The regional training authority is tendering for robots for its technical colleges, and I want us to bid. Students will learn picking, screwdriving and dispensing on them. We need a four-axis SCARA arm that bolts to a table, about 200 a year. It carries 3 kg at 400 mm reach with 150 mm of lift. It has to cover everything from 180 to 400 mm out, across 110° either side of straight ahead. Speeds are 450°/s at the shoulder, 560°/s at the elbow, 800 mm/s lifting and 1,800°/s turning the tool, whose inertia can be 0.03 kg m². The tender scores repeatability at 0.02 mm and the standard pick cycle at 0.35 s.

Students will run it into its limits. A full-speed, full-load hit at shoulder or elbow must not get past the limit; swapping a cheap part afterwards is fine. The load must not drop when the power goes. Teachers do the repairs, so wearing parts should come from open catalogues. Keep it under 20 kg, 650 mm high, and 320 by 230 mm on the table including its rear socket. It works indoors, IP20. Our cabinet runs on 220 V, drives 800 W of motors in all, and its cable ends in a 72-contact heavy-duty plug, size 16B. The colleges' grippers clamp on a round end 14 mm in diameter and 10 mm long.

The tender's price cap leaves us 3,500 dollars to build each arm, without the cabinet. We're a small machine builder with two fitters. We don't cut gears, and there's money for one hard tool at most.

# The design

The reach splits into an inner arm of 150 mm and a forearm of 250 mm. Working to 142° at the elbow, the tool comes in to √(150² + 250² + 2·150·250·cos 142°) = 161 mm from the shoulder axis, inside the 180 asked for. Equal links would fold closer, but nothing asks for that, and the longer forearm gives room for the tool's drives.

Repeatability decides the joints. At 400 mm, 0.02 mm is about 10 seconds of arc. A planetary gearbox with 3 minutes of play would give 0.35 mm. I therefore buy strain wave reducers, size 25 at the shoulder and size 20 at the elbow, with crossed rollers built in, so neither joint needs bearings of its own. With the flexspline fixed they work at 51 to 1. The elbow's 560°/s then needs 560 × 51 / 6 = 4,760 rpm and the shoulder's 450°/s needs 3,825, from servos good for 5,000. At 81 to 1 the elbow motor would need 7,560.

I estimate the shoulder's inertia at 1.5 kg m² with 3 kg at full reach and the rotor counted. A 400 W servo and this reducer give 39 N m rated and 98 peak, so 98 / 1.5 = 65 rad/s², and full speed in 0.12 s. The elbow sees about 0.54 kg m²; 200 W gives 22 and 56 N m, and full speed in about 0.1 s. Even with the whole forearm's estimated 8.4 kg placed at the tool, the shoulder's rollers see under 50 N m of tilt at rest. The lift's peak of 330 N can add 330 × 0.4 = 132 N m. Both go against the catalogue rating before we order.

The elbow motor could sit in the base and drive through a belt, to lighten the arm. But it weighs 0.85 kg, and at 150 mm that is 0.019 kg m², little over 1% of the shoulder's load. A long belt would cost more in stiffness, so the motor rides on its own axis. Each arm motor sits on a turned adapter with its own screws, and comes out with its wave generator while the reducer stays put. A turned hub on the shoulder reducer closes its grease room, so the arm can be unbolted without opening it. Two 6 mm dowels on a 58 mm circle carry the torque: 98 / 0.058 = 1.7 kN each, or 60 MPa. A full-speed hit's 230 N m would make that 4 kN and 140 MPa, still to be checked in pins and casting.

**One shaft that lifts and turns**

A separate slide would put a motor and guide on the moving load. A 16 mm ball screw spline does both jobs with two nuts, and both motors stand still on the forearm. Its lead of 16 mm makes 800 mm/s equal 3,000 rpm at 1 to 1. The 100 W lift servo gives 110 N, 330 at peak, against 34 N for 3 kg plus the quill and its collar. When the tool turns, the controller turns the screw nut with it to hold the height. Both motors have brakes: with the lift's alone, only belt and motor drag would keep the quill from screwing itself down without power.

Turning the tool takes 10 to 1 from the other 100 W servo, for 3 N m rated and 8 peak. On 0.03 kg m² that is 267 rad/s², or 0.12 s to full speed before the motor's own inertia is counted. In one belt stage, 18 teeth of 3 mm pitch would need a 180-tooth wheel, 172 mm across, in a forearm about 100 wide. Two stages fit: 18 to 80, then 16 to 36. At peak the second belt pulls 8 / 0.0286 = 279 N against about 420 allowed. The first pulls 93 against about 200. Both allowances need confirming by the belt maker. Slotted steel plates tension all three belts.

**Limits that students will hit**

Shoulder and elbow have no brakes, so their stops must take everything. At the shoulder that is ½ × 1.5 × 7.85² = 46 J, at the elbow about 26 J. The inner arm's side runs into a bought polyurethane sleeve, 45 mm across on an 18 mm pin. The shoulder's sleeves are 36 long and hold 48.6 cm³ each; the elbow's is 25 long. I expect the shoulder's to squeeze by nearly half its wall with some 15 kN, and I size its post for 17 kN. That bends the pin with 17 kN × 18 mm = 306 N m, or 535 MPa, too much for aluminium. The posts are hardened 42CrMo4, which yields at about 750, screwed M16 into bosses in the base. The elbow's 10.5 kN gives 230 MPa at its pin, so there a bar milled from 7075, with about 480, will do. At a post's foot the blow has more leverage: 17 kN × 43.5 mm = 740 N m on the M16's 13 mm neck and its thread in the casting. These and the bar's two M6 screws must be worked out before release. The shoulder's sleeves clear the cable gland between them by only about 2 mm, so they can't grow in diameter where the posts now stand.

The lift runs its collar between two rubber buffers in a small cage, 153 mm apart in travel.

**Castings, cover and cables**

Base, inner arm and forearm plate are sand cast in A356 and hardened to T6. Milled from solid, the base would start as a block of 240 × 204 × 176 mm × 2.7 g/cm³ = 23 kg, most of it cut away. Patterns are cheap at 200 a year, and the foundry asks for draft, rounded corners and machining stock on the faces that matter. Brackets, hub, nose and adapters are milled or turned from 6061. Panels and sheet brackets are laser cut.

The one hard tool goes to the forearm cover. At 318 mm deep and about 100 wide it is too deep to vacuum form. I estimate 115 dollars moulded, tool share included, against about 600 printed. It is flame-retardant ABS, 3 mm thick. Its tower starts 120 mm from the elbow axis: at 126 its leaning back would touch the tool's motor, which the brake makes 31 mm longer.

Seven cables and an earth wire must reach the forearm. Their bundle is over 21 mm across and won't pass through a joint whose motor shaft is 14. It goes over the top in a 32 mm conduit from behind the shoulder to the elbow axis, where swinging the forearm mostly twists it. It ends in two different plugs under a lid. Two lithium cells keep the encoders' counts: 2.6 Ah at 0.3 mA lasts the forearm about a year unpowered, so a summer holiday does no harm.

The fitters build from the base up: shoulder reducer, motor from below, hub, arm; then the forearm with its reducer, elbow motor, nose, idler, drive bracket, quill, small motors and stop cage. Cover and harness follow, and the stop posts go on after the gland. Whether two fitters can build 200 a year isn't shown; the first arms must be timed. To lift the cover off, a teacher removes the lid, draws both plugs, takes off the gland plate and loosens six rim screws.

**Against the brief**

- Reach 400 mm: met. Lift 150 mm: met for the bare shaft, but with a tool over the same table only if the base stands on a riser. We must supply the riser. As the shoulder turns to 125°, the conduit's ends draw from 247 to 123 mm apart and its top rises from 580 mm by up to (247 − 123) / 2 × (π / 2 − 1) = 35 mm, which leaves about 650 − 615 = 35 mm for the riser. A gripper with its part is likely to be longer; may the riser stand outside the 650? 180 to 400 mm over ±110°: met. The controller bars some poses with both joints far round to one side, but those put the tool further back.
- 3 kg: to be tested. The motors' torque is enough. But with both joints at full speed the tool and shaft pull sideways with about 3.4 kg × 87 m/s² = 300 N, and whether the shaft's nut bears that fully lowered, and the joints' rollers their tilt, is still open and must be worked out from their makers' ratings. Speeds: met on motor speed; tool inertia: met on torque, but its 0.03 / 10² = 0.0003 kg m² at the motor must be checked against the load inertia the servo allows.
- Repeatability 0.02 mm: to be tested.
- Cycle 0.35 s: missed. I estimate 0.46 to 0.6 s. It takes at least (0.46 / 0.35)² = 1.7 times the torque, so larger reducers, and larger motors than the cabinet's 800 W allows; can the bid bear the lost points instead?
- Full-speed hits: missed for the reducers, to be tested for the stops. The sleeve is renewed afterwards. The stops don't spare the reducers: stopping the rotor so short may put 230 N m through the shoulder's teeth and 200 through the elbow's, above their momentary ratings, so both reducers and their screws must be checked after a hit. Both stops must yield over a longer way, the shoulder's with thicker sleeves on posts set further apart, until these torques stay below the ratings. That may cost at most 125 − 110 = 15° of swing at the shoulder and 142 − 134.5 = 7.5° at the elbow, which needs 134.5° to bring the tool in to 180 mm.
- Load held without power: met on torque. The lift brake holds 0.35 N m, or 137 N at the screw, against 34. Those 34 N also try to screw the quill down with 34 × 0.016 / 2π = 0.09 N m, and the tool's brake holds 0.35 × 10 = 3.5 there. Both brakes share two wires, since the harness's glands and power plug are full, and a relay in the cabinet switches their 0.6 A. The brake outputs of the lift's and the tool's drives switch it in series, so both brakes close when either drive lets go.
- Mass under 20 kg: met without the riser, which has 2 kg left. My sum of the parts is 17.4 kg, and with about half a kilo of cables and conduit I specify 18.
- Height 584 mm, or about 615 with the conduit at its highest, and 285 by 204 mm on the table with the socket: met without the riser.
- IP20: to be tested. 220 V, 800 W, the 16B plug and the 14 by 10 end: met. Air and signals for grippers, screwdrivers and dispensers: not provided, and the glands are full. A line outside the arm must be added; what do the colleges' tools need?
- Catalogue spares: met for belts, bearings, reducers, sleeves and cells. Missed for the quill and the two pulleys on its nuts, which are finished to order, and for the lift buffers, the felt wiper and the cable harness, which we make. Stock rings must replace the buffers and the wiper, and have still to be found: for the buffers, one that passes the 16 mm quill, fits between rods 39 mm apart and softens an overrun at full speed; for the wiper, one that reaches into the quill's tracks. May the rest be sold by us?
- 3,500 dollars: not costed; quotes for all parts and our hours must be added up before we bid. Stock reducers and pulleys, sand castings and the single mould serve it.

Some compromises remain. At the bottom of its travel the bare shaft end is level with the table, so a tool needs the base on a riser or a shorter stroke. At the top, a tool's hub comes within about 5 mm of the nose's screws. A finger can be crushed there, so the arm must run behind a guard that stops it when opened. That guard is still missing: its distance from the arm depends on how long a stop takes, which has to be measured, and its switch has to go into the cabinet's stop circuit. Changing the harness means taking the posts off first. The idler's screws sit under its large pulley and need an angled key.

The model below doesn't have the riser, the longer-yielding stops, the stock rings, the tools' line or the guard yet. It can't be released before the stops and the guard are settled.

design.py (build123d, millimetres) builds the pieces and their assembly, and ends with product, the parts list, where each made piece names the folder of its shop programs. Its other words: bodies: what moves as one, the first standing still; joins: how the copies of a body hold; joints: a tree, each at 0 in the pose drawn; stops: copies that meet at the end of a range; couples: gears, screws, belts and cables; cables: drawn only; order: each copy with the way it comes from, and how far; show: about six seconds of the product at work; stands: false if it is held, hung or bolted down; mounted: what a wall, door or bench holds; in_place: wound, tied or threaded where it sits; yearly: how many are made in a year; spec: the ratings, loads, sizes and flows of such a product; drives: what moves each axis; tools: tool points with their payload; unit: two parts of one bought reducer or screw; tolerances: datums, sizes and fits that matter, by piece. Part 1 of 4:

FILE: design.py
"""Four-axis SCARA robot: 400 reach, 150 stroke, 3 kg payload."""
import functools
import math

from build123d import *


# ---- Links and heights above the table
L1, L2 = 150, 250  # shoulder to elbow, elbow to quill
X_QUILL = L1 + L2
Z_DECK = 176  # top of the base
Z_ARM, ARM_H = 201, 34  # underside and thickness of the inner arm
Z_PLATE, PLATE_H, SEAM_H = 245, 33, 21  # forearm plate: underside, thickness, and the part below the cover
Z_TOP, Z_SEAM = Z_PLATE + PLATE_H, Z_PLATE + SEAM_H
Z_NOSE, Z_TIP = 173, 122  # lower ends of nose and quill
LIFT_DOWN, LIFT_UP = 122, 31  # travel to the rubber stops; 150 of it is used. At the upper one a tool's hub is still 5 below the nose's screws
SHOULDER_SWING, ELBOW_SWING = 126, 144  # to the buffers; the controller keeps to 125 and 142
MASTER_PIN, X_MASTER_SHOULDER, X_MASTER_ELBOW = 4, 61.5, 100  # a pin through the inner arm finds the zero of each joint

# ---- Screws and fits
PITCH = {3: 0.5, 4: 0.7, 5: 0.8, 6: 1, 16: 2, 32: 1.5}
CLEAR = {3: 3.4, 4: 4.5, 5: 5.5, 6: 6.6, 10: 11}  # clearance holes
SINK = {3: (6.5, 3.5), 4: (8, 4.5), 5: (10, 5.5), 6: (11, 4)}  # counterbores: diameter, depth
HEAD = {3: (5.5, 2.5), 4: (7, 3), 5: (8.5, 4), 10: (16, 8)}  # ISO 4762: head, key
BUTTON = {3: (5.7, 1.65, 2), 4: (7.6, 2.2, 2.5), 6: (10.5, 3.3, 4)}  # ISO 7380: head, height, key
LOW_HEAD = (2.8, 2.5)  # DIN 7984 M4: height, key
RUNOUT = 3  # pitches drilled past a blind thread
THREAD = dict(bottom=8, panel=7.5, rim=7.5, rail=10, nose=10, spline=7.5, cap=9.5, motor=8.2, hub=10.8, screw=8, post=9, earth=8, bar=14, rod=11.5)  # depths of blind threads
DOWEL_L, DOWEL_DEPTH = 12, 8
DOWEL_POSITION = 0.015  # zone of each hole in a pair of dowels
POINT = 140  # drill point
FIT, CLOSE_FIT = 0.04, 0.01  # a pilot's clearance in its H7 bore; the same where it centres a motor on a reducer
LEAD = 0.5  # lead-in chamfers
CORD, GROOVE_W, GROOVE_H = 1.5, 2.1, 1.15  # O-ring cord and its face groove

# ---- Base
REAR = 138  # rear face behind the shoulder axis
FOOT_R, FOOT_H, FOOT_DRAFT, FOOT_BLEND = 102, 29, 1, 10
BODY_R, BODY_DRAFT, BODY_EDGE = 76, 2.5, 2.5  # radius where it leaves the foot
ROOM_R, ROOM_REAR, ROOM_CORNER, ROOM_H, ROOM_DRAFT = 70.5, 133, 29, 160, 2  # the hollow, at the table
BOLT_M, BOLT_R, BOLT_X, BOLT_SPOT, SPOT_H = 10, 88, -105, 18, 1.5  # table bolts, their holes and spot faces; every spot face goes this deep under the cast skin
BOLTS = [(BOLT_X, -BOLT_R), (BOLT_X, BOLT_R), (BOLT_R, 0)]
FOOT_DOWELS, FOOT_DOWEL = [(0, -BOLT_R), (0, BOLT_R)], 8
FOOT_POCKET_X, FOOT_POCKET_Y, FOOT_POCKET_W, FOOT_POCKET_H = (-85, -20), 91, 12, 23  # lightening pockets under the foot
FRONT_POCKET_R, FRONT_POCKET_W, FRONT_POCKET_ARC = 86, 20, (15, 77)  # two more, between the front bolt and the dowel holes
BUFFER_BOSS_D, BUFFER_BOSS_H = 36, 12  # under the deck, for the buffer posts' threads; each runs into the rear and the side wall
X_GLAND, GLAND_M, GLAND_SPOT = -97, 32, 50
WINDOW_W, WINDOW_H, Z_WINDOW, WINDOW_R, WINDOW_DEPTH = 114, 118, 89, 11, 20  # behind the rear panel
EARTH_BOSS, EARTH_BOSS_D, EARTH_BOSS_H = (-62, 35), 12, 4  # under the deck
BOTTOM_R, BOTTOM_RECESS, BOTTOM_T = 81, 4.5, 1.5  # bottom plate
BOTTOM_SCREWS = [(x, y) for x in (-85, -15) for y in (-75, 75)]

# ---- Rear panel, seen from inside: y across, z up
PANEL_W, PANEL_H, PANEL_T, Z_PANEL = 134, 172, 2, 87
PANEL_SCREWS = [(y, z) for y in (-61, 61) for z in (21, 161)]
Z_CONNECTOR, CONNECTOR_HOLES, CONNECTOR_CUT = 67.5, (103, 32), (82, 35)  # heavy-duty connector, size 16B
CLINCH = {3: (4.2, 6.3, 1.5), 4: (5.4, 7.9, 2)}  # self-clinching nuts: shank, body, height
EARTH_STUD = (38, 37)
BONDING_SCREW = (-40, 99)  # above the connector, for the machine frame's earth strap

# ---- Battery boards: one behind the rear panel and one in the forearm
BOARD_W, BOARD_H, BOARD_T, BOARD_HOLES, STANDOFF_H, Z_BOARD = 72, 44, 1.6, (62, 32), 6, 124
CELL_D, CELL_L, CELL_Y, TIE_X, TIE_W, TIE_T, TIE_HOLE = 14.5, 51, -10, 14, 2.5, 1, 4
TIE_HOLES = [(x, CELL_Y + side * (CELL_D + TIE_T) / 2) for x in (-TIE_X, TIE_X) for side in (-1, 1)]
INLETS = [(23, y) for y in (7, 15)]  # sockets on the board: cell, and fresh cell while changing
OUTLETS = [(-23, y) for y in (4, 11, 18)]  # one for each encoder

# ---- Hat-type strain wave reducers, from the flexspline's flange toward the output
SHOULDER = dict(size=25, od=110, flange=3.5, ring=24.5, length=34, body=85, teeth=63.5, outer=(102, 12, 15), inner=(77, 16, 0), screw=4, tapped=True)
ELBOW = dict(size=20, od=90, flange=3, ring=20, length=30, body=70, teeth=51, outer=(84, 8, -15), inner=(62, 16, 0), screw=3, tapped=False)
RATIO = 51  # flexspline fixed, circular spline as output
REGISTER = 2  # depth of the centring bore in the flexspline's flange
Z_SHOULDER, Z_ELBOW = 174, 263  # the flexsplines' flanges
KEY_W, KEY_L, KEY_AT, WEB = 5, 12, 22, 3  # DIN 6885 key, its middle from the motor's face; web of the wave generator
SEAL_D, SEAL_W, SEAL_LIP = 24, 6, 16  # lip seal, and the bore behind it
HUB_ORING, ARM_ORING = 66, 53  # bores of the O-rings
HUB_D, HUB_H, HUB_SKIRT, HUB_ROOM, HUB_ROOM_H = 91, 15, 3, 28, 11  # shoulder hub
ARM_BOLTS = (42, 8, 22.5)  # circle, count, first angle
ARM_DOWELS, ARM_DOWEL = (58, 2, 90), 6  # they carry the shoulder's torque from hub to arm

# ---- Motor adapters: each is centred in its reducer and has its own screws, so the motor draws out with its wave generator
SHOULDER_ADAPTER = dict(reducer=SHOULDER, rim=113, passage=92, o_ring=88, holes=(SHOULDER["outer"][0], 4, 0))
ELBOW_ADAPTER = dict(reducer=ELBOW, rim=92, passage=77, o_ring=73, holes=(ELBOW["outer"][0], 4, 0))
LAND, ADAPTER_RIM = 11, 5  # the casting between reducer and adapter; the adapter's rim
MOTOR_GAP = LAND + ADAPTER_RIM  # from the flexspline's flange back to the motor's face
SPIGOT_H, PASSAGE_PLAY, RIM_ROOM = 1.5, 0.2, 1
ADAPTER_WELL, ADAPTER_FLOOR, GENERATOR_AT = 56, 12, 15  # grease room round the wave generator's hub; its floor and the hub's end from the motor's face

# ---- AC servos: 60 and 40 frames
FRAME60 = dict(side=60, corner=80, flange=9, pilot=50, fit=CLOSE_FIT, spigot=3, holes=(70, 4, 45), screw=5, shaft=14, reach=30, bore=34)
FRAME40 = dict(side=40, corner=54, flange=5, pilot=30, fit=FIT, spigot=2.5, holes=(46, 2, 45), screw=4, shaft=8, reach=25, bore=21)
STACK_400W, STACK_200W, STACK_100W, BRAKE_L, ENCODER_L = 72, 53, 58, 31, 20
NOSES = {"power": (10, 10), "encoder": (12, 7), "brake": (14, 4)}  # no plug enters the socket of another kind
SOCKET_WALL, SOCKET_OUT, SOCKET_BACK = 2, 4, 10  # sockets, set back from the end of their part
PLUG_OUT, PLUG_BOOT, PLUG_KEY, PLUG_GRIP = 9, 4, 2, 0.03
FLAT = 0.5  # flats for set screws

# ---- Inner arm
ARM_R, ARM_DRAFT, ARM_EDGE = 50.5, 2, 1
POCKET_H, POCKET_R, POCKET_WALL, POCKET_RIB = 24, 41, 7, 12  # cored from below
WELL_D, WELL_H = 49, 2.5  # grease room under the elbow's wave generator

# ---- Forearm plate and cover: radii about the elbow and about the quill
PLATE_R, PLATE_DRAFT, PLATE_EDGE, PLATE_ROUND = (55, 50), 2, 1, 3
RIM_R, RIM_H, RIM_DRAFT, RIM_EDGE = (54.2, 49.2), 19, 2, 3
SKIN, RIM_PLAY = 3, 0.5  # the cover's wall, and its play on the plate at the seam
UPSTAND_R = tuple(r - SKIN - RIM_PLAY - 0.3 for r in RIM_R)
SHELL_R, SHELL_DRAFT, SHELL_EDGE, STEP = (49, 42), 1, 5, 5
DECK_H, TOWER_H = 132, 318  # above the seam
BACK_X, BACK_LEAN, BACK_BLEND, BACK_ROUND = 120, 9.5, 22, 38  # back of the tower, where it would meet the deck; it clears the roll motor's encoder and leads
BEVEL_X, BEVEL_LEAN, BEVEL_ROUND = 244, 32, 22  # front of the tower, where it would meet the top
STEP_LINE = [(215, 330), (217, 218), (261, 99), (292, 57)]  # edge of the step along the tower's side: x, height
RIM_SCREWS, RIM_SCREW_H, RIM_NOTCH = (17.5, 111.5, 230.5), 4.5, 5
TOP_SCREWS, TOP_HOLE = (70, 3, 60), 4
HATCH, GLAND_PLATE_D, GLAND_PLATE_T, GLAND_PLATE_SUNK, GLAND_PLATE_PLAY = 56, 80, 1.5, 1, 0.5  # opening for the harness's plugs, and the plate that shuts it
GLAND_WELL, GLAND_LAND = 49, 9  # the gland is sunk in that plate; the thread below it
LID_X, LID_W, LID_R, LID_T, LID_PLAY = (34, 98), 73, 4, 2, 0.4  # lid in the deck, over the harness's plugs: its ends from the elbow's axis
LID_SCREWS, NECK_W = [(41, -31), (41, 31), (93, 0)], 44  # the leads lie in a neck between hatch and lid
TUB_X, TUB_W, TUB_R, TUB_FLOOR, TUB_FLARE, QUILL_HOLE = 54, 53, 11, 5, 50, 63  # belt room in the plate, which widens to the quill's hole
RAIL_Y = 32  # rows of screws beside it

SLEEVE_D, PIN_D, SLEEVE_GRIP = 45, 18, 0.5
SLEEVE_H, BAR_SLEEVE_H = 36, 25
POST_M, POST_STUB, POST_RELIEF, POST_RELIEF_W = 16, 26, 13, 4  # two posts on the base, tightened to 120 N m, stop the arm short of the gland
POST_FOOT, POST_FOOT_H, POST_SPOT, POST_AF, POST_Y = 36, 7, 38, 24, 41
Z_POSTS, Z_POST_SLEEVE = Z_DECK - 1.5, Z_ARM - 1
BAR_M, BAR_Y, BAR_W, BAR_T, BAR_SUNK, BAR_PLAY = 6, 38, 40, 8, 2, 0.1  # a bar under the forearm stops the quill short of the base
BAR_L, BAR_CORNER, BAR_COLLAR, BAR_COLLAR_H = 94, 8, 26, 4
Z_BAR = Z_PLATE + BAR_SUNK - BAR_T


def sleeve_reach(z):
    """From the inner arm's middle line to the axis of a sleeve that touches its drafted side at this height."""
    return ARM_R - (Z_ARM + ARM_H - z) * math.tan(math.radians(ARM_DRAFT)) + SLEEVE_D / 2


X_POSTS = (POST_Y * math.cos(math.radians(SHOULDER_SWING)) - sleeve_reach(Z_ARM + ARM_H - ARM_EDGE)) / math.sin(math.radians(SHOULDER_SWING))
X_BAR = sleeve_reach(Z_ARM + ARM_H - ARM_EDGE) / math.sin(math.radians(ELBOW_SWING))  # from the elbow's axis
BUFFER_SEATS, BAR_SEATS = [(X_POSTS, y) for y in (-POST_Y, POST_Y)], [(X_BAR, y) for y in (-BAR_Y, BAR_Y)]

# ---- Ball screw spline, 16 with lead 16; nuts from their flanges' seats
QUILL_D, QUILL_BORE, QUILL_L, QUILL_LEAD, TIP_D, TIP_L = 16, 8, 363, 16, 14, 10
TIP_FLAT = 1  # on the far side of the tip: it clocks the tool and marks the zero of the roll
BALL, TRACK_H, HELIX_FROM, HELIX_TURNS = 3, 0.9, 104, 14
TRACKS = [a + b for a in (30, 150, 270) for b in (-25, 25)]
NUT_D, NUT_FLANGE, NUT_FLANGE_H, NUT_BODY, NUT_TOP, NUT_HOLES = 48, 64, 6, 15, 16, (56, 6, 30)
SCREW_NUT = dict(top=32, tail=32, length=40, holes=(25, 4, 45))
SPLINE_NUT = dict(top=36, tail=31, length=50, holes=(30, 6, 0))
Z_SPLINE_NUT, Z_SCREW_NUT = 229, 296
NUT_FLOAT = 0.5  # play of the screw nut in its bracket: it centres itself on the quill before its screws are tightened

# ---- Lift stops: a collar on the quill runs between two buffers in a cage that stands still
COLLAR_D, COLLAR_H, COLLAR_BORE, COLLAR_SLIT, COLLAR_SCREW_X, COLLAR_SEAT = 36, 13, 14, 1.5, 11.5, 5
QUILL_GROOVE, QUILL_GROOVE_W = 13.4, 1.1  # DIN 471
BUFFER_BORE, BUFFER_T = 22, 12  # 80 Shore A; an overrun at full speed squeezes it by 4
BRIDGE_L, BRIDGE_H, BRIDGE_CORNER, BRIDGE_INSIDE, BRIDGE_CEILING, BRIDGE_HOLE = 40, 33, 8, 47, 24.5, 18
BRIDGE_SCREWS = (NUT_HOLES[0], 2, 90)
RODS, ROD_D, ROD_L = (47, 2, 128), 8, LIFT_DOWN + LIFT_UP + COLLAR_H + 2 * BUFFER_T
STOP_HEAD_R, STOP_EAR_R, STOP_HEAD_T = 19, 4.5, 6
Z_BRIDGE = Z_SCREW_NUT + NUT_FLANGE_H
Z_COLLAR = Z_BRIDGE + BRIDGE_H + BUFFER_T + LIFT_DOWN

# ---- Nose
NOSE_D, NOSE_END_D, NOSE_SUNK, NOSE_BAND, NOSE_CONE = 85, 50, 2, 14.5, 23.5
NOSE_ROOM, NOSE_BORE, NOSE_LIP, NOSE_LIP_H = 66, 33, 20, 18
NOSE_SCREWS = [(38 * math.cos(math.radians(a)), 38 * math.sin(math.radians(a))) for a in (45, 105, -105, -45)]
CAP_T, CAP_SCREWS = 2, (40, 4, 45)
WIPER_D, WIPER_BORE, WIPER_T, WIPER_RECESS = 28, 15, 3, 2.5  # the cap squeezes the felt onto the quill

# ---- Round-tooth belts, GT: teeth in the loop, and of the rear and the front pulley
GT3, GT5 = dict(pitch=3, line=0.381, back=0.8), dict(pitch=5, line=0.572, back=1.3)  # the pitch line above the pulley's tips, and the back above that line
LIFT_BELT = dict(GT3, width=10, teeth=76, rear=44, front=44)  # set to 45 N a span
FIRST_BELT = dict(GT3, width=10, teeth=94, rear=80, front=18)  # set to 40 N a span; bears about 200 N; the roll's peak pulls 93
SECOND_BELT = dict(GT5, width=15, teeth=88, rear=16, front=36)  # set to 120 N a span; bears about 420 N; the roll's peak pulls 279
BELT_FLANK = [(0.118, 0.383), (0.218, 0.315), (0.292, 0.184), (0.367, 0)]  # a tooth's half width at each depth, in pitches
BELT_GROOVE = (0.427, 0.667, 0.613, 0.293)  # depth, mouth, floor and corner, in pitches
Z_UPPER_BELTS, Z_LOWER_BELT = 318.5, 260.5
PULLEY_FLANGE, PULLEY_HUB, SET_SCREW_M, WHEEL_RIM, WHEEL_WEB = 1.2, 7.5, 4, 5, 4
PULLEY_RECESS, PULLEY_BORE, ROLL_HUB_D, ROLL_HUB_H, ROLL_FACE, LIFT_FACE, LIFT_ROOM = 2, 17, 42, 9, 17, 15, 33


def pitch_radius(belt, teeth):
    return belt["pitch"] * teeth / (2 * math.pi)


def centres(belt):
    """Distance between the pulleys at which a stock belt is taut."""
    pitch, teeth, rear, front = belt["pitch"], belt["teeth"], belt["rear"], belt["front"]
    step, c = pitch_radius(belt, rear - front), pitch * teeth / 3
    for _ in range(30):
        a = math.asin(step / c)
        c = (pitch * (teeth - (rear + front) / 2) - 2 * a * step) / (2 * math.cos(a))
    return round(c, 2)


X_LIFT = X_QUILL - centres(LIFT_BELT)
X_IDLER = X_QUILL - centres(SECOND_BELT)
X_ROLL = X_IDLER + centres(FIRST_BELT)

# ---- Drive bracket, tension plates and idler
BRACKET_R, BRACKET_H, BRACKET_INSIDE, BRACKET_FLOOR, BRACKET_CORNER = 37, 54, 54, 3.5, 9
NOSE_RELIEF = 10  # in the bracket's rim, over the nose's screws
BRACKET_POST, BRACKET_GAP, BRACKET_SILL, BRACKET_DOWEL = 6, 12, 8, 4  # posts beyond their threads; gaps for the holding screws
TENSION_L, TENSION_T, SLOT_X, SLOT_PLAY = 41, 4, 12, 2
Z_MOTORS = Z_TOP + BRACKET_H + TENSION_T
IDLER_D, IDLER_FLANGE, IDLER_FLANGE_H, IDLER_H, IDLER_LIP, IDLER_FLOOR = 34, 54, 5, 29.5, 23, -2
BEARING_D, BEARING_BORE, BEARING_W, BEARING_SPLIT, IDLER_SPAN, IDLER_SHOULDER = 26, 10, 8, 15.1, 12, 13  # ball bearing 6000
CLIP_GROOVE, CLIP_GROOVE_W, IDLER_FLOAT = 27.2, 1.3, 0.1  # DIN 472; the outer rings slide in an H7 bore, with end play under the circlip
IDLER_BELOW, IDLER_ABOVE = 36, 32.5  # the shaft's ends beyond its shoulder
IDLER_JOURNAL, IDLER_END = 10.005, 9.98  # k5 under the bearings, f7 under the pulleys
IDLER_KEY_W, IDLER_KEY_L, IDLER_KEY_SUNK, IDLER_KEY_AT = 3, 16, 1.8, 9.5  # DIN 6885 keys; their middle from the hub's end

# ---- Stock pulleys; tip: the radius at which the first set screw bears, on the shaft's flat or on the key
ON_MOTOR = dict(bore=FRAME40["shaft"], tip=FRAME40["shaft"] / 2 - FLAT, keyed=False)
ON_IDLER = dict(bore=BEARING_BORE, tip=BEARING_BORE / 2 - IDLER_KEY_SUNK + IDLER_KEY_W, keyed=True, hub=22, screw=4)
LIFT_MOTOR_PULLEY = dict(ON_MOTOR, belt=LIFT_BELT, teeth=LIFT_BELT["rear"], flanged=True, hub=20, screw=5)
ROLL_MOTOR_PULLEY = dict(ON_MOTOR, belt=FIRST_BELT, teeth=FIRST_BELT["front"], flanged=True, hub=16, screw=3)
IDLER_PULLEY = dict(ON_IDLER, belt=FIRST_BELT, teeth=FIRST_BELT["rear"], flanged=False)
IDLER_PINION = dict(ON_IDLER, belt=SECOND_BELT, teeth=SECOND_BELT["rear"], flanged=True)

# ---- Harness bracket, and the socket bracket that stands off its web
HARNESS_T, HARNESS_BEND = 2, 2.5
HARNESS_X, HARNESS_W, HARNESS_R, HARNESS_FOOT, HARNESS_SCREWS_X, HARNESS_SCREWS_Y = 50, 80, 41, 73, (61, 68.5), 34  # from the elbow's axis
Z_NOTCH, NOTCH_R = 359, 4  # the harness's leads pass through the web here
GROMMET, SMALL_GROMMET = dict(hole=35, bore=28, rim=42, lip=2.2, z=335), dict(hole=16, bore=12, rim=21, lip=2, z=352)  # for the elbow motor's leads
HARNESS_STUD = (26, 52)  # earth stud on the web: y, height
PILLAR_L, PILLAR_AF, PILLAR_STUD, PILLAR_Y, Z_PILLARS = 30, 7, 8, 32, 355
SOCKETS_X = HARNESS_X + HARNESS_T + PILLAR_L
SOCKETS_W, SOCKETS_TAB, SOCKETS_FOOT, BOARD_X, Z_SOCKETS_FOOT = 76, 16, 132, 110, 336  # its foot carries the battery board, above the idler's pulley
COUPLINGS = {"power": dict(nose=(20, 12), y=13.5), "signal": dict(nose=(24, 8), y=-15.5)}  # neither plug enters the other's socket
Z_COUPLINGS = 373  # they stand on edge under the lid, with 16 for a finger on each side of each plug
COUPLING_WALL, COUPLING_FLANGE, COUPLING_TAIL, COUPLING_NOSE, COUPLING_PLUG, COUPLING_CORNER, COUPLING_PLAY = 1.2, 1.5, 16, 9, 14, 0.5, 0.3

# ---- Conduit and glands
CONDUIT_D, GLAND_BORE, GLAND_THREAD, GLAND_AF, GLAND_HEX, GLAND_CAP, GLAND_H = 32, 26, 12, 41, 7, 45, 54
CABLE_D, BRAKE_D, INSERT_RING, INSERT_H = 5.5, 3.5, 8, 10  # six cables round the brake's, gripped in each gland
EARTH_D, EARTH_RING = 2.5, 10.3  # the forearm's earth wire beside them
PIGTAIL_D = 4  # from the couplings to the motors: loose cores in a sleeve, which don't flex
ARCH = [(-104, 290, -7), (-106, 370, 3), (-90, 460, 21), (-28, 547, 55), (25, 564, 90), (117, 524, 139)]  # the conduit's middle: x, z, lean from upright

UP, DOWN = (Align.CENTER, Align.CENTER, Align.MIN), (Align.CENTER, Align.CENTER, Align.MAX)


# ---- Features
def circle_of(holes, x=0):
    """Points of a bolt circle: diameter, count, first angle."""
    d, count, first = holes
    return [(x + d / 2 * math.cos(a), d / 2 * math.sin(a)) for a in (math.radians(first + 360 * k / count) for k in range(count))]


def grid(size, x=0, y=0):
    return [(x + a * size[0] / 2, y + b * size[1] / 2) for a, b in ((-1, -1), (1, -1), (1, 1), (-1, 1))]


def top(points, z):
    """Places on a face that looks up."""
    return [Location((x, y, z)) for x, y in points]


def under(points, z):
    """Places on a face that looks down."""
    return [Location((x, y, z), (180, 0, 0)) for x, y in points]


def turned(profile):
    """A solid about z from its half section, as (radius, z)."""
    with BuildPart(mode=Mode.PRIVATE) as part:
        with BuildSketch(Plane.XZ):
            with BuildLine():
                Polyline(*profile, close=True)
            make_face()
        revolve(axis=Axis.Z)
    return part.part


def cut(tool, places):
    with Locations(*places):
        add(tool, mode=Mode.SUBTRACT)


def hole(places, d, depth, lead=0.0):
    """Plain holes or seats, down from their places, with a lead-in."""
    mouth = [(d / 2 + lead, 0), (d / 2, -lead)] if lead else [(d / 2, 0)]
    cut(turned([(0, 0), *mouth, (d / 2, -depth), (0, -depth)]), places)


def point(d):
    return d / 2 / math.tan(math.radians(POINT / 2))


def drilled(places, d, depth):
    cut(turned([(0, 0), (d / 2, 0), (d / 2, -depth), (0, -depth - point(d))]), places)


def tapped(places, m, depth):
    """Blind threads, with the tap drill's hole beyond them."""
    core, deep = m - PITCH[m], depth + RUNOUT * PITCH[m]
    cut(turned([(0, 0), (m / 2, 0), (m / 2, -depth), (core / 2, -depth), (core / 2, -deep), (0, -deep - point(core))]), places)


def counterbored(places, m, depth):
    hole(places, CLEAR[m], depth)
    hole(places, *SINK[m])


def groove_radii(bore):
    return (bore + CORD - GROOVE_W) / 2, (bore + CORD + GROOVE_W) / 2


def o_ring_groove(places, bore):
    inner, outer = groove_radii(bore)
    cut(turned([(inner, 0), (outer, 0), (outer, -GROOVE_H), (inner, -GROOVE_H)]), places)


def d_plan(r, rear, z=0.0, corner=0.0):
    """Round in front and square behind."""
    with BuildSketch(Plane.XY.offset(z), mode=Mode.PRIVATE) as plan:
        with BuildLine():
            Polyline((0, r), (-rear, r), (-rear, -r), (0, -r))
            ThreePointArc((0, -r), (r, 0), (0, r))
        make_face()
        if corner:
            fillet(plan.vertices().group_by(Axis.X)[0], corner)
    return plan.sketch


def link_plan(radii, length, z=0.0, less=0.0):
    """Two round ends, joined by their tangents."""
    a, b = radii[0] - less, radii[1] - less
    s = (a - b) / length
    c = math.sqrt(1 - s * s)
    with BuildSketch(Plane.XY.offset(z), mode=Mode.PRIVATE) as plan:
        with BuildLine():
            ThreePointArc((a * s, a * c), (-a, 0), (a * s, -a * c))
            Line((a * s, -a * c), (length + b * s, -b * c))
            ThreePointArc((length + b * s, -b * c), (length + b, 0), (length + b * s, b * c))
            Line((length + b * s, b * c), (a * s, a * c))
        make_face()
    return plan.sketch


def flank(radii, x, side, z):
    """A place on the forearm's straight side, looking out."""
    s = (radii[0] - radii[1]) / L2
    c = math.sqrt(1 - s * s)
    return Plane((x, side * (radii[0] - x * s) / c, z), x_dir=(0, 0, 1), z_dir=(s, side * c, 0)).location


def lean(degrees, height):
    return height * math.tan(math.radians(degrees))


# ---- Base
def base_body(stock=0.0):
    """The base's outside, with machining stock under the foot and on the rear face."""
    far = REAR + 30
    with BuildPart() as casting:
        extrude(d_plan(FOOT_R + lean(FOOT_DRAFT, stock), far + 20, -stock), amount=FOOT_H + stock, taper=FOOT_DRAFT)
        extrude(d_plan(BODY_R, far, FOOT_H), amount=Z_DECK - FOOT_H, taper=BODY_DRAFT)
        split(bisect_by=Plane((-REAR - stock, 0, Z_DECK), z_dir=(1, 0, -lean(FOOT_DRAFT, bool(stock)))))
        level = casting.edges().filter_by_position(Axis.Z, FOOT_H - 0.1, FOOT_H + 0.1).filter_by(lambda e: e.center().X > -REAR + 5)
        fillet(level.filter_by(lambda e: abs(e.position_at(0).Y) < BODY_R + 1), FOOT_BLEND)
        level = casting.edges().filter_by(lambda e: e.center().X > -REAR + 5)
        fillet(level.filter_by_position(Axis.Z, FOOT_H - 0.1, FOOT_H + 0.1).filter_by(lambda e: abs(e.position_at(0).Y) > FOOT_R - 2), BODY_EDGE)
        fillet(casting.edges().group_by(Axis.Z)[-1].filter_by(lambda e: e.center().X > -REAR + 5), BODY_EDGE)
    return casting.part


def base_room(stock=0.0):
    grow = lean(ROOM_DRAFT, stock)
    with BuildPart() as room:
        extrude(d_plan(ROOM_R + grow, ROOM_REAR + grow, -stock, ROOM_CORNER + grow), amount=ROOM_H + stock, taper=ROOM_DRAFT)
        fillet(room.edges().group_by(Axis.Z)[-1], 4)
        with BuildPart(mode=Mode.SUBTRACT) as bosses:
            with BuildSketch(Plane.XY.offset(ROOM_H)):
                with Locations(*[(x - BUFFER_BOSS_D / 2, y + math.copysign(BUFFER_BOSS_D / 2, y)) for x, y in BUFFER_SEATS]):
                    RectangleRounded(2 * BUFFER_BOSS_D, 2 * BUFFER_BOSS_D, BUFFER_BOSS_D / 2)
            extrude(amount=BUFFER_BOSS_H, dir=(0, 0, -1), taper=ROOM_DRAFT)
            fillet(bosses.edges().group_by(Axis.Z)[0], 3)
        fillet(room.edges(Select.NEW), 3)
        with BuildSketch(Plane.XY.offset(ROOM_H)):
            with Locations(EARTH_BOSS):
                Circle(EARTH_BOSS_D / 2)
        extrude(amount=EARTH_BOSS_H + stock, dir=(0, 0, -1), taper=ROOM_DRAFT, mode=Mode.SUBTRACT)
        fillet([e for w in room.faces().sort_by(Axis.Z)[-1].inner_wires() for e in w.edges()], 2)
    return room.part


def make_base():
    with BuildPart() as base:
        add(base_body())
        add(base_room(), mode=Mode.SUBTRACT)
        # shoulder: reducer from above, adapter from below, both screwed from inside
        hole(top([(0, 0)], Z_DECK), SHOULDER["od"], Z_DECK - Z_SHOULDER, LEAD)
        hole(top([(0, 0)], Z_SHOULDER), SHOULDER_ADAPTER["passage"], LAND)
        hole(top([(0, 0)], Z_SHOULDER - LAND), SHOULDER_ADAPTER["rim"] + RIM_ROOM, ADAPTER_RIM)
        hole(top(circle_of(SHOULDER["outer"]), Z_SHOULDER), CLEAR[4], LAND)
        hole(top(circle_of(SHOULDER_ADAPTER["holes"]), Z_SHOULDER), 4, LAND)  # M4
        # seats of the buffer posts, open to the rear, and the mastering pin's hole
        with BuildSketch(Plane.XY.offset(Z_POSTS)):
            with Locations(*[(-REAR, y) for _, y in BUFFER_SEATS]):
                SlotCenterToCenter(2 * (REAR + X_POSTS), POST_SPOT)
        extrude(amount=Z_DECK - Z_POSTS, mode=Mode.SUBTRACT)
        hole(top(BUFFER_SEATS, Z_DECK), POST_M, Z_DECK - ROOM_H + BUFFER_BOSS_H)  # M16
        drilled(top([(X_MASTER_SHOULDER, 0)], Z_DECK), MASTER_PIN, DOWEL_DEPTH)
        # thread for the earth wire
        tapped(under([EARTH_BOSS], ROOM_H - EARTH_BOSS_H), 4, THREAD["earth"])
        # thread of the conduit's gland
        hole(top([(X_GLAND, 0)], Z_DECK), GLAND_SPOT, SPOT_H)
        hole(top([(X_GLAND, 0)], Z_DECK), GLAND_M, 20)
        # mounting and dowel holes
        hole(under(BOLTS, 0), CLEAR[BOLT_M], FOOT_H + 5)
        hole(under(BOLTS, FOOT_H - SPOT_H), BOLT_SPOT, FOOT_BLEND)
        hole(under(FOOT_DOWELS, 0), FOOT_DOWEL, FOOT_H + 5)
        # pockets, and the recess for the bottom plate
        with BuildSketch():
            with Locations(*[(sum(FOOT_POCKET_X) / 2, y) for y in (-FOOT_POCKET_Y, FOOT_POCKET_Y)]):
                SlotCenterToCenter(FOOT_POCKET_X[1] - FOOT_POCKET_X[0], FOOT_POCKET_W)
            for start in (FRONT_POCKET_ARC[0], -FRONT_POCKET_ARC[1]):
                with BuildLine(mode=Mode.PRIVATE) as middle:
                    CenterArc((0, 0), FRONT_POCKET_R, start, FRONT_POCKET_ARC[1] - FRONT_POCKET_ARC[0])
                SlotArc(middle.edge(), FRONT_POCKET_W)
        extrude(amount=FOOT_POCKET_H, mode=Mode.SUBTRACT)
        extrude(d_plan(BOTTOM_R, REAR + 1), amount=BOTTOM_RECESS, mode=Mode.SUBTRACT)
        tapped(under(BOTTOM_SCREWS, BOTTOM_RECESS), 4, THREAD["bottom"])
        # rear window and the panel's threads
        with BuildSketch(Plane.YZ.offset(-REAR)):
            with Locations((0, Z_WINDOW)):
                RectangleRounded(WINDOW_W, WINDOW_H, WINDOW_R)
        extrude(amount=WINDOW_DEPTH, mode=Mode.SUBTRACT)
        tapped([Location((-REAR, y, z), (0, -90, 0)) for y, z in PANEL_SCREWS], 4, THREAD["panel"])
    return base.part


# ---- Inner arm: origin on the shoulder axis, in its underside
def arm_casting(stock=0.0):
    """The arm as cast, with stock on both faces."""
    with BuildPart() as casting:
        extrude(link_plan((ARM_R, ARM_R), L1, ARM_H + stock, -lean(ARM_DRAFT, stock)), amount=ARM_H + 2 * stock, dir=(0, 0, -1), taper=ARM_DRAFT)
        with BuildPart(mode=Mode.SUBTRACT) as pockets:
            with BuildSketch() as plan:
                Rectangle(L1, 2 * POCKET_R, align=(Align.MIN, Align.CENTER))
                Circle(HUB_D / 2 + POCKET_WALL, mode=Mode.SUBTRACT)
                with Locations((L1, 0)):
                    Circle(POCKET_R + POCKET_WALL, mode=Mode.SUBTRACT)
                Rectangle(3 * L1, POCKET_RIB, mode=Mode.SUBTRACT)
                fillet(plan.vertices(), 6)
                with Locations((L1, 0)):
                    Circle(POCKET_R)
            extrude(amount=POCKET_H, taper=ARM_DRAFT)
            fillet(pockets.edges().group_by(Axis.Z)[-1], 3)
            if stock:
                extrude(pockets.faces().group_by(Axis.Z)[0], amount=stock, taper=-ARM_DRAFT)
    return casting.part


HUB_DEPTH = Z_SHOULDER + SHOULDER["length"] + HUB_H - Z_ARM
SPLINE_DEPTH = Z_ARM + ARM_H - (Z_ELBOW - ELBOW["length"])


def make_inner_arm():
    with BuildPart() as arm:
        add(arm_casting())
        chamfer([e for f in arm.faces().filter_by(Plane.XY).filter_by(lambda f: f.bounding_box().size.X > L1) for e in f.outer_wire().edges()], ARM_EDGE)
        # recess for the shoulder hub
        hole(under([(0, 0)], 0), HUB_D, HUB_DEPTH, LEAD)
        counterbored(top(circle_of(ARM_BOLTS), ARM_H), 5, ARM_H)
        drilled(under(circle_of(ARM_DOWELS), HUB_DEPTH), ARM_DOWEL, DOWEL_DEPTH)
        # seat of the elbow's circular spline, screwed from below
        seat = ARM_H - SPLINE_DEPTH
        hole(top([(L1, 0)], ARM_H), ELBOW["body"], SPLINE_DEPTH, LEAD)
        hole(top([(L1, 0)], seat), WELL_D, WELL_H)
        o_ring_groove(top([(L1, 0)], seat), ARM_ORING)
        hole(top(circle_of(ELBOW["inner"], L1), seat), CLEAR[3], 12)
        hole(top(circle_of(ELBOW["inner"], L1), POCKET_H + SPOT_H), SINK[3][0], 4)
        # holes for the mastering pin
        hole(top([(X_MASTER_SHOULDER, 0), (X_MASTER_ELBOW, 0)], ARM_H), MASTER_PIN, ARM_H)
    return arm.part


# ---- Forearm plate: origin on the elbow axis, in its underside
def plate_casting(stock=0.0):
    with BuildPart() as casting:
        extrude(link_plan(PLATE_R, L2, -stock, -lean(PLATE_DRAFT, stock)), amount=PLATE_H + 2 * stock, taper=PLATE_DRAFT)
    return casting.part


def tub_plan(less=0.0):
    with BuildSketch(mode=Mode.PRIVATE) as plan:
        with BuildLine():
            half = [(TUB_X + less, TUB_W / 2 - less), (L2 - TUB_FLARE, TUB_W / 2 - less), (L2, QUILL_HOLE / 2 - less)]
            Polyline(*[(x, -y) for x, y in half], *half[::-1], close=True)
        make_face()
        fillet(plan.vertices().group_by(Axis.X)[0], TUB_R - less)
    return plan.sketch


def bar_plan(play=0.0):
    with BuildSketch(mode=Mode.PRIVATE) as plan:
        RectangleRounded(BAR_W - play, BAR_L - play, BAR_CORNER)
    return plan.sketch


def slot_places(x):
    return grid((2 * SLOT_X, 2 * RAIL_Y), x)


REDUCER_SEAT = Z_ELBOW - Z_PLATE
ADAPTER_SEAT = REDUCER_SEAT + LAND
ELBOW_SCREWS = [(x, -y) for x, y in circle_of(ELBOW["outer"])]  # the reducer hangs upside down
HARNESS_SCREWS = [(x, y) for x in HARNESS_SCREWS_X for y in (-HARNESS_SCREWS_Y, HARNESS_SCREWS_Y)]
BRACKET_SCREWS = [(x - X_QUILL, y) for x in (X_ROLL, X_LIFT) for y in (-RAIL_Y, RAIL_Y)]  # from the quill
BRACKET_DOWELS = [((X_ROLL + X_LIFT) / 2 - X_QUILL, y) for y in (-RAIL_Y, RAIL_Y)]


def from_quill(points):
    return [(L2 + x, y) for x, y in points]


def rim_places(radii, z):
    return [flank(radii, x, side, z) for side in (-1, 1) for x in RIM_SCREWS]


def make_forearm_plate():
    with BuildPart() as plate:
        add(plate_casting())
        fillet(plate.edges().group_by(Axis.Z)[0], PLATE_ROUND)
        # rebate for the cover's rim
        split(bisect_by=Plane.XY.offset(SEAM_H), keep=Keep.BOTTOM)
        extrude(link_plan(UPSTAND_R, L2, SEAM_H), amount=PLATE_H - SEAM_H)
        chamfer(plate.edges().group_by(Axis.Z)[-1], PLATE_EDGE)
        tapped(rim_places(UPSTAND_R, SEAM_H + RIM_SCREW_H), 4, THREAD["rim"])
        # elbow: reducer from below, adapter from above
        hole(under([(0, 0)], 0), ELBOW["od"], REDUCER_SEAT, LEAD)
        hole(under([(0, 0)], 0), ELBOW_ADAPTER["passage"], PLATE_H)
        hole(top([(0, 0)], PLATE_H), ELBOW_ADAPTER["rim"] + RIM_ROOM, PLATE_H - ADAPTER_SEAT)
        hole(top(ELBOW_SCREWS + circle_of(ELBOW_ADAPTER["holes"]), ADAPTER_SEAT), 3, LAND)  # M3
        # seat of the buffer bar, and the mastering pin's hole
        extrude(bar_plan().moved(Location((X_BAR, 0, 0))), amount=BAR_SUNK, mode=Mode.SUBTRACT)
        tapped(under(BAR_SEATS, BAR_SUNK), BAR_M, THREAD["bar"])
        drilled(under([(X_MASTER_ELBOW - L1, 0)], 0), MASTER_PIN, DOWEL_DEPTH)
        # belt room and the nose's seat
        extrude(tub_plan().moved(Location((0, 0, TUB_FLOOR))), amount=PLATE_H, mode=Mode.SUBTRACT)
        hole(under([(L2, 0)], 0), QUILL_HOLE, PLATE_H)
        hole(under([(L2, 0)], 0), NOSE_D, NOSE_SUNK, LEAD)
        counterbored(top(from_quill(NOSE_SCREWS), PLATE_H), 4, PLATE_H)
        # threads and dowel holes for what stands on it
        tapped(top(HARNESS_SCREWS + slot_places(X_IDLER - L1), PLATE_H), 4, THREAD["rail"])
        tapped(top(from_quill(BRACKET_SCREWS), PLATE_H), 5, THREAD["rail"])
        drilled(top(from_quill(BRACKET_DOWELS), PLATE_H), BRACKET_DOWEL, DOWEL_DEPTH)
    return plate.part


# ---- Cover: origin on the elbow axis, at the seam
def side_view(less, bevel):
    """Deck and tower from the side, as a block across the forearm."""
    deck, roof, back, front = DECK_H - less, TOWER_H - less, BACK_X + less / math.cos(math.radians(BACK_LEAN)) - lean(BACK_LEAN, less), BEVEL_X - lean(45 - BEVEL_LEAN / 2, less)
    crown, far = back + lean(BACK_LEAN, roof - deck), 2 * L2
    with BuildPart(mode=Mode.PRIVATE) as block:
        with BuildSketch(Plane.XZ) as view:
            with BuildLine():
                ahead = [(front, roof), (front + lean(BEVEL_LEAN, roof + 1), -1)] if bevel else [(far, roof), (far, -1)]
                Polyline((-L2, -1), (-L2, deck), (back, deck), (crown, roof), *ahead, close=True)
            make_face()
            for at, r in [((back, deck), BACK_BLEND + less), ((crown, roof), BACK_ROUND - less)] + [((front, roof), BEVEL_ROUND - less)] * bevel:
                fillet(view.vertices().sort_by_distance(at)[0], r)
        extrude(amount=2 * PLATE_R[0], both=True)
    return block.part


def shell_body(less, inset, edge):
    """A drafted upright body under the side view, with its upper edges rounded."""
    with BuildPart(mode=Mode.PRIVATE) as body:
        extrude(link_plan(SHELL_R, L2, 0, less + inset - lean(SHELL_DRAFT, RIM_H)), amount=TOWER_H + 1, taper=SHELL_DRAFT)
        add(side_view(less, bool(inset)), mode=Mode.INTERSECT)
        sides = {e for f in body.faces() if abs(f.normal_at().Z - math.sin(math.radians(SHELL_DRAFT))) < 0.001 for e in f.edges()}
        roof = {e for f in body.faces() if f.normal_at().Z > 0.1 for e in f.edges()}
        fillet(list(sides & roof), edge)
    return body.part


def cover_body(less=0.0):
    """The cover's outside, or with less = SKIN its inside."""
    with BuildPart(mode=Mode.PRIVATE) as body:
        add(shell_body(less, 0, SHELL_EDGE - less))
        # ahead of the step only the slimmer column is left; the step slopes back toward the flanks
        ahead = [*STEP_LINE, (STEP_LINE[-1][0] + 15, STEP_LINE[-1][1] - 20), (2 * L2, RIM_H), (2 * L2, STEP_LINE[0][1])]
        rows = [(-50, 18), (-32, 0), (32, 0), (50, 18)]
        add(Solid.make_loft([Wire.make_polygon([(x - back - 1.3 * less, y, z) for x, z in ahead]) for y, back in rows], ruled=True), mode=Mode.SUBTRACT)
        with BuildPart():
            add(shell_body(less, STEP, SHELL_EDGE - 1 - less))
            split(bisect_by=Plane.YZ.offset(STEP_LINE[0][0] - 25))
        with BuildPart() as rim:
            if less:
                extrude(link_plan(UPSTAND_R, L2, 0, -RIM_PLAY), amount=RIM_H - less - 1, taper=SHELL_DRAFT)
            else:
                extrude(link_plan(RIM_R, L2), amount=RIM_H, taper=RIM_DRAFT)
                fillet(rim.edges().group_by(Axis.Z)[-1], RIM_EDGE)
        if not less:  # recess for the gland plate
            hole(top([(0, 0)], DECK_H), GLAND_PLATE_D + 2 * GLAND_PLATE_PLAY, GLAND_PLATE_SUNK)
    return body.part


def lid_plan(play=0.0):
    with BuildSketch(mode=Mode.PRIVATE) as plan:
        with Locations((sum(LID_X) / 2, 0)):
            RectangleRounded(LID_X[1] - LID_X[0] + 2 * play, LID_W + 2 * play, LID_R + play)
    return plan.sketch


def make_cover():
    with BuildPart() as cover:
        add(cover_body())
        add(cover_body(SKIN), mode=Mode.SUBTRACT)
        # hatch, neck and the lid's opening
        with BuildSketch(Plane.XY.offset(DECK_H)):
            Circle(HATCH / 2)
            Rectangle(sum(LID_X) / 2, NECK_W, align=(Align.MIN, Align.CENTER))
            add(lid_plan(LID_PLAY))
        extrude(amount=-2 * SKIN, mode=Mode.SUBTRACT)
        hole(top(circle_of(TOP_SCREWS), DECK_H), TOP_HOLE, 2 * SKIN)
        # the rim's notches slide over its loosened screws
        for place in rim_places(UPSTAND_R, RIM_SCREW_H):
            with BuildSketch(Plane(place)):
                with Locations((-RIM_SCREW_H, 0)):
                    SlotCenterToCenter(2 * RIM_SCREW_H, RIM_NOTCH)
            extrude(amount=2 * SKIN, mode=Mode.SUBTRACT)
    return cover.part


def make_lid():
    """Origin on the elbow axis, level with the harness bracket's shelf"""
    with BuildPart() as lid:
        extrude(lid_plan(), amount=LID_T)
        hole(under([(0, 0)], 0), GLAND_PLATE_D + 2 * GLAND_PLATE_PLAY, LID_T)
        hole(under(LID_SCREWS, 0), CLEAR[3], LID_T)
    return lid.part


# ---- Gland plate: origin in the gland's seat, level with the harness bracket's shelf
GLAND_PLATE_TOP = SKIN - GLAND_PLATE_SUNK + GLAND_PLATE_T


def gland_plate_outside():
    spigot, rim, seat = (HATCH - GLAND_PLATE_PLAY) / 2, GLAND_PLATE_D / 2, GLAND_PLATE_TOP - GLAND_PLATE_T
    return [(spigot - LEAD, -GLAND_LAND), (spigot, LEAD - GLAND_LAND), (spigot, seat), (rim, seat), (rim, GLAND_PLATE_TOP - LEAD), (rim - LEAD, GLAND_PLATE_TOP)]

def gland_plate_inside(bore=GLAND_M):
    return [(GLAND_WELL / 2, GLAND_PLATE_TOP), (GLAND_WELL / 2, 0), (bore / 2, 0), (bore / 2, -GLAND_LAND)]


def make_gland_plate():
    with BuildPart() as plate:
        add(turned(gland_plate_outside() + gland_plate_inside()))
        hole(top(circle_of(TOP_SCREWS), GLAND_PLATE_TOP), CLEAR[3], GLAND_PLATE_T)
    return plate.part


# ---- Nose: origin in its lower face
NOSE_H = Z_PLATE + NOSE_SUNK - Z_NOSE
NOSE_SEAT = Z_SPLINE_NUT - Z_NOSE


def nose_outside():
    band = NOSE_H - NOSE_SUNK - NOSE_BAND
    r = (NOSE_D - FIT) / 2
    return [(NOSE_END_D / 2, 0), (NOSE_END_D / 2, band - NOSE_CONE), (r, band), (r, NOSE_H - LEAD), (r - LEAD, NOSE_H)]


def nose_inside():
    floor = NOSE_SEAT - NUT_BODY - 1
    return [(NOSE_ROOM / 2, NOSE_H), (NOSE_ROOM / 2, NOSE_SEAT), (NUT_D / 2 + LEAD, NOSE_SEAT), (NUT_D / 2, NOSE_SEAT - LEAD), (NUT_D / 2, floor),
            (NOSE_BORE / 2, floor), (NOSE_BORE / 2, NOSE_LIP_H), (NOSE_LIP / 2, NOSE_LIP_H), (NOSE_LIP / 2, WIPER_RECESS), (WIPER_D / 2, WIPER_RECESS), (WIPER_D / 2, 0)]


def make_nose():
    with BuildPart() as nose:
        add(turned(nose_outside() + nose_inside()))
        tapped(top(NOSE_SCREWS, NOSE_H), 4, THREAD["nose"])
        tapped(top(circle_of(NUT_HOLES), NOSE_SEAT), 4, THREAD["spline"])
        tapped(under(circle_of(CAP_SCREWS), 0), 4, THREAD["cap"])
    return nose.part


# ---- Conduit gland, M32 x 1.5: origin under its hexagon
def make_gland():
    r, cap = GLAND_CAP / 2, GLAND_H - 29
    with BuildPart() as gland:
        add(turned([(GLAND_BORE / 2, -GLAND_THREAD), (GLAND_M / 2 - 1, -GLAND_THREAD), (GLAND_M / 2, 1 - GLAND_THREAD), (GLAND_M / 2, 0), (20, 0), (20, 17), (15.5, 22), (15.5, cap - 1),
                    (r - 3, cap - 1), (r - 0.5, cap + 1), (r, cap + 3), (r, cap + 5), (r - 1.5, cap + 6), (r - 1.5, GLAND_H),
                    (CONDUIT_D / 2 + 0.2, GLAND_H), (CONDUIT_D / 2 + 0.2, cap + 4), (GLAND_BORE / 2, cap + 4)]))
        fillet(gland.edges().filter_by(GeomType.CIRCLE).group_by(Axis.Z)[-1].sort_by(SortBy.RADIUS)[-1], 4)
        with BuildSketch(Plane.XZ):  # latch of the swivel, with the slot under it
            Polygon((15, 15), (20.5, 15), (20.5, 19), (17.5, 22), (15, 22), align=None)
        extrude(amount=6, both=True)
        with Locations((20, 0, 15)):
            Box(5, 12, 1.5, align=DOWN, mode=Mode.SUBTRACT)
        with BuildSketch():
            RegularPolygon(GLAND_AF / 2, 6, major_radius=False)
            Circle(GLAND_BORE / 2, mode=Mode.SUBTRACT)
        extrude(amount=GLAND_HEX)
        with PolarLocations(0, 10):  # grip ribs on the cap
            with Locations((r - 1.5, 0, cap + 5)):
                Box(3, 5, 19, align=UP)
    return gland.part


def make_gland_insert():
    with BuildPart() as insert:
        with BuildSketch():
            Circle(GLAND_BORE / 2)
            Circle(BRAKE_D / 2, mode=Mode.SUBTRACT)
            with PolarLocations(INSERT_RING, 6, 30):
                Circle(CABLE_D / 2, mode=Mode.SUBTRACT)
            with Locations((EARTH_RING, 0)):
                Circle(EARTH_D / 2, mode=Mode.SUBTRACT)
        extrude(amount=INSERT_H)
    return insert.part


# ---- Sheet pieces of the base
PANEL_NUTS = grid(CONNECTOR_HOLES, y=Z_CONNECTOR) + [BONDING_SCREW]


def make_rear_panel():
    """Origin at table height in its outer face; z points into the base."""
    with BuildPart() as panel:
        with BuildSketch():
            with Locations((0, Z_PANEL)):
                RectangleRounded(PANEL_W, PANEL_H, 2)
            with Locations((0, Z_CONNECTOR)):
                RectangleRounded(*CONNECTOR_CUT, 2, mode=Mode.SUBTRACT)
            for points, d in ((PANEL_SCREWS, CLEAR[4]), (PANEL_NUTS, CLINCH[4][0]), (grid(BOARD_HOLES, y=Z_BOARD), CLINCH[3][0]), ([EARTH_STUD], 4)):
                with Locations(*points):
                    Circle(d / 2, mode=Mode.SUBTRACT)
        extrude(amount=PANEL_T)
    return panel.part


def make_bottom_plate():
    with BuildPart() as plate:
        extrude(d_plan(BOTTOM_R - 0.5, REAR - 0.5, corner=3), amount=BOTTOM_T)
        hole(under(BOTTOM_SCREWS, 0), CLEAR[4], BOTTOM_T)
    return plate.part


def make_battery_board():
    with BuildPart() as board:
        with BuildSketch():
            Rectangle(BOARD_W, BOARD_H)
        extrude(amount=BOARD_T)
        hole(under(grid(BOARD_HOLES), 0), 3.2, BOARD_T)
        hole(under(TIE_HOLES, 0), TIE_HOLE, BOARD_T)
    return board.part


# ---- Motor adapters and hub: origin in the face toward the motor, or toward the circular spline
def adapter_inside():
    """The motor's pilot, the lip seal's seat and the lip behind it."""
    pilot, deep = FRAME60["pilot"] / 2, FRAME60["spigot"] + 0.5
    return [(pilot + LEAD, 0), (pilot, LEAD), (pilot, deep), (SEAL_D / 2 + LEAD, deep), (SEAL_D / 2, deep + LEAD), (SEAL_D / 2, deep + SEAL_W), (SEAL_LIP / 2, deep + SEAL_W)]


ADAPTER_FACE, ADAPTER_TIP = MOTOR_GAP - 0.1, MOTOR_GAP + SPIGOT_H  # the rim seats, not this face


def adapter_outside(spec):
    """Rim, body, the O-ring's neck, and the spigot that enters the flexspline."""
    rim, body, neck, spigot, step = spec["rim"] / 2, (spec["passage"] - PASSAGE_PLAY) / 2, spec["o_ring"] / 2, (spec["reducer"]["body"] - CLOSE_FIT) / 2, MOTOR_GAP - GROOVE_H
    return [(rim - LEAD, 0), (rim, LEAD), (rim, ADAPTER_RIM), (body, ADAPTER_RIM), (body, step - 0.3), (body - 0.3, step), (neck, step), (neck, ADAPTER_FACE),
            (spigot, ADAPTER_FACE), (spigot, ADAPTER_TIP - LEAD), (spigot - LEAD, ADAPTER_TIP)]


def adapter_well():
    return [(ADAPTER_WELL / 2, ADAPTER_TIP), (ADAPTER_WELL / 2, ADAPTER_FLOOR), (SEAL_LIP / 2, ADAPTER_FLOOR)]


def adapter_body(spec):
    with BuildPart(mode=Mode.PRIVATE) as adapter:
        add(turned(adapter_outside(spec) + adapter_well() + adapter_inside()[::-1]))
        tapped(under(circle_of(FRAME60["holes"]), 0), 5, THREAD["motor"])
        hole(under(circle_of(spec["holes"]), 0), CLEAR[spec["reducer"]["screw"]], ADAPTER_RIM)
    return adapter.part


def make_shoulder_adapter():
    with BuildPart() as adapter:
        add(adapter_body(SHOULDER_ADAPTER))
        hole(under(circle_of(SHOULDER["outer"]), 0), SINK[4][0], ADAPTER_RIM)  # the rim passes over the heads of the reducer's screws
    return adapter.part


def make_elbow_adapter():
    return adapter_body(ELBOW_ADAPTER)


def hub_outside():
    r = (HUB_D - FIT) / 2
    return [(r - LEAD, -HUB_SKIRT), (r, LEAD - HUB_SKIRT), (r, HUB_H - LEAD), (r - LEAD, HUB_H)]


def hub_inside():
    r = SHOULDER["body"] / 2
    return [(r + LEAD, -HUB_SKIRT), (r, LEAD - HUB_SKIRT), (r, 0), (HUB_ROOM / 2, 0), (HUB_ROOM / 2, HUB_ROOM_H), (0, HUB_ROOM_H)]


def make_shoulder_hub():
    with BuildPart() as hub:
        add(turned(hub_outside() + [(0, HUB_H)] + hub_inside()[::-1]))
        counterbored(top(circle_of(SHOULDER["inner"]), HUB_H), 4, HUB_H)
        tapped(top(circle_of(ARM_BOLTS), HUB_H), 5, THREAD["hub"])
        drilled(top(circle_of(ARM_DOWELS), HUB_H), ARM_DOWEL, DOWEL_DEPTH)
        o_ring_groove(under([(0, 0)], 0), HUB_ORING)
    return hub.part


# ---- Nose cap and wiper
def make_nose_cap():
    with BuildPart() as cap:
        Cylinder(NOSE_END_D / 2, CAP_T, align=UP)
        hole(under([(0, 0)], 0), QUILL_D + 1, CAP_T)
        hole(under(circle_of(CAP_SCREWS), 0), CLEAR[4], CAP_T)
    return cap.part


def ring(outer, inner, height):
    with BuildPart() as part:
        Cylinder(outer / 2, height, align=UP)
        Cylinder(inner / 2, height, align=UP, mode=Mode.SUBTRACT)
    return part.part


def make_wiper():
    return ring(WIPER_D, WIPER_BORE, WIPER_T)


# ---- Drive bracket: origin on the quill's axis, in its underside
BRACKET_REAR, BRACKET_FRONT = X_ROLL - X_QUILL - SLOT_X - BRACKET_POST, X_LIFT - X_QUILL + SLOT_X + BRACKET_POST
BRACKET_DECK = Z_SCREW_NUT - Z_TOP
POST_SCREWS = slot_places(X_ROLL - X_QUILL) + slot_places(X_LIFT - X_QUILL)


def make_drive_bracket():
    with BuildPart() as bracket:
        extrude(d_plan(BRACKET_R, -BRACKET_REAR), amount=BRACKET_H)
        # the nut's deck in front of and between the posts
        with BuildSketch(Plane.XY.offset(BRACKET_DECK)):
            Rectangle(L2, BRACKET_INSIDE)
            with Locations((BRACKET_FRONT, 0)):
                Rectangle(L2, 3 * BRACKET_R, align=(Align.MIN, Align.CENTER))
        extrude(amount=BRACKET_H, mode=Mode.SUBTRACT)
        with BuildSketch(Plane.XY.offset(BRACKET_FLOOR)):
            with Locations((-BRACKET_R, 0)):
                RectangleRounded(L2, BRACKET_INSIDE, BRACKET_CORNER, align=(Align.MAX, Align.CENTER))
        extrude(amount=BRACKET_H, mode=Mode.SUBTRACT)
        # gaps between the posts for the holding screws
        with Locations(*top([(x - X_QUILL, 0) for x in (X_ROLL, X_LIFT)], BRACKET_SILL)):
            Box(BRACKET_GAP, 2 * BRACKET_R, BRACKET_H, align=UP, mode=Mode.SUBTRACT)
        hole(under(NOSE_SCREWS, 0), NOSE_RELIEF, BRACKET_DECK)
        hole(under(BRACKET_SCREWS, 0), CLEAR[5], BRACKET_SILL)
        drilled(under(BRACKET_DOWELS, 0), BRACKET_DOWEL, DOWEL_DEPTH)
        hole(top([(0, 0)], BRACKET_DECK), NUT_D + NUT_FLOAT, BRACKET_DECK, LEAD)
        tapped(top(circle_of(NUT_HOLES), BRACKET_DECK), 4, THREAD["screw"])
        tapped(top(POST_SCREWS, BRACKET_H), 4, THREAD["post"])
    return bracket.part


def tension_plan():
    with BuildSketch(mode=Mode.PRIVATE) as plan:
        RectangleRounded(TENSION_L, 2 * BRACKET_R, 2)
        with Locations(*slot_places(0)):
            SlotCenterToCenter(2 * SLOT_PLAY, CLEAR[4], mode=Mode.SUBTRACT)
    return plan.sketch


def make_tension_plate():
    """Takes a 40 mm servo or the idler housing"""
    with BuildPart() as plate:
        extrude(tension_plan(), amount=TENSION_T)
        hole(top([(0, 0)], TENSION_T), FRAME40["pilot"], TENSION_T, LEAD)
        hole(top(circle_of(FRAME40["holes"]), TENSION_T), 4, TENSION_T)  # M4
    return plate.part


# ---- Idler
CLIP_AT = IDLER_FLOOR + 2 * BEARING_W + IDLER_SPAN + IDLER_FLOAT


def idler_housing_outside():
    pilot, flange, body = (FRAME40["pilot"] - FIT) / 2, IDLER_FLANGE / 2, IDLER_D / 2
    return [(pilot - LEAD, -TENSION_T), (pilot, LEAD - TENSION_T), (pilot, 0), (flange, 0), (flange, IDLER_FLANGE_H), (body, IDLER_FLANGE_H), (body, IDLER_H - LEAD), (body - LEAD, IDLER_H)]


def idler_housing_inside():
    r = BEARING_D / 2
    return [(r + LEAD, IDLER_H), (r, IDLER_H - LEAD), (r, IDLER_FLOOR), (IDLER_LIP / 2, IDLER_FLOOR), (IDLER_LIP / 2, -TENSION_T)]


def make_idler_housing():
    with BuildPart() as housing:
        add(turned(idler_housing_outside() + idler_housing_inside()))
        hole(under([(0, 0)], CLIP_AT), CLIP_GROOVE, CLIP_GROOVE_W)
        hole(under(circle_of(FRAME40["holes"]), 0), CLEAR[4], IDLER_FLANGE_H)
    return housing.part


def idler_shaft_outside():
    end, journal, shoulder = IDLER_END / 2, IDLER_JOURNAL / 2, IDLER_SHOULDER / 2
    low, high = -IDLER_BELOW, IDLER_SPAN + IDLER_ABOVE
    return [(end - LEAD, low), (end, low + LEAD), (end, -BEARING_W), (journal, -BEARING_W), (journal, 0), (shoulder, 0), (shoulder, IDLER_SPAN), (journal, IDLER_SPAN),
            (journal, IDLER_SPAN + BEARING_W), (end, IDLER_SPAN + BEARING_W), (end, high - LEAD), (end - LEAD, high)]


Z_IDLER = Z_TOP + TENSION_T
Z_IDLER_SHAFT = Z_IDLER + IDLER_FLOOR + BEARING_W


def hub_end(pulley):
    """From a belt's middle to the end of its stock pulley's hub."""
    return (pulley["belt"]["width"] + 1) / 2 + PULLEY_FLANGE + PULLEY_HUB


Z_IDLER_HUBS = [Z_LOWER_BELT + hub_end(IDLER_PINION), Z_UPPER_BELTS + hub_end(IDLER_PULLEY)]
IDLER_KEYS = [Location((BEARING_BORE / 2 - IDLER_KEY_SUNK, 0, z - IDLER_KEY_AT - Z_IDLER_SHAFT), (0, 90, 0)) for z in Z_IDLER_HUBS]
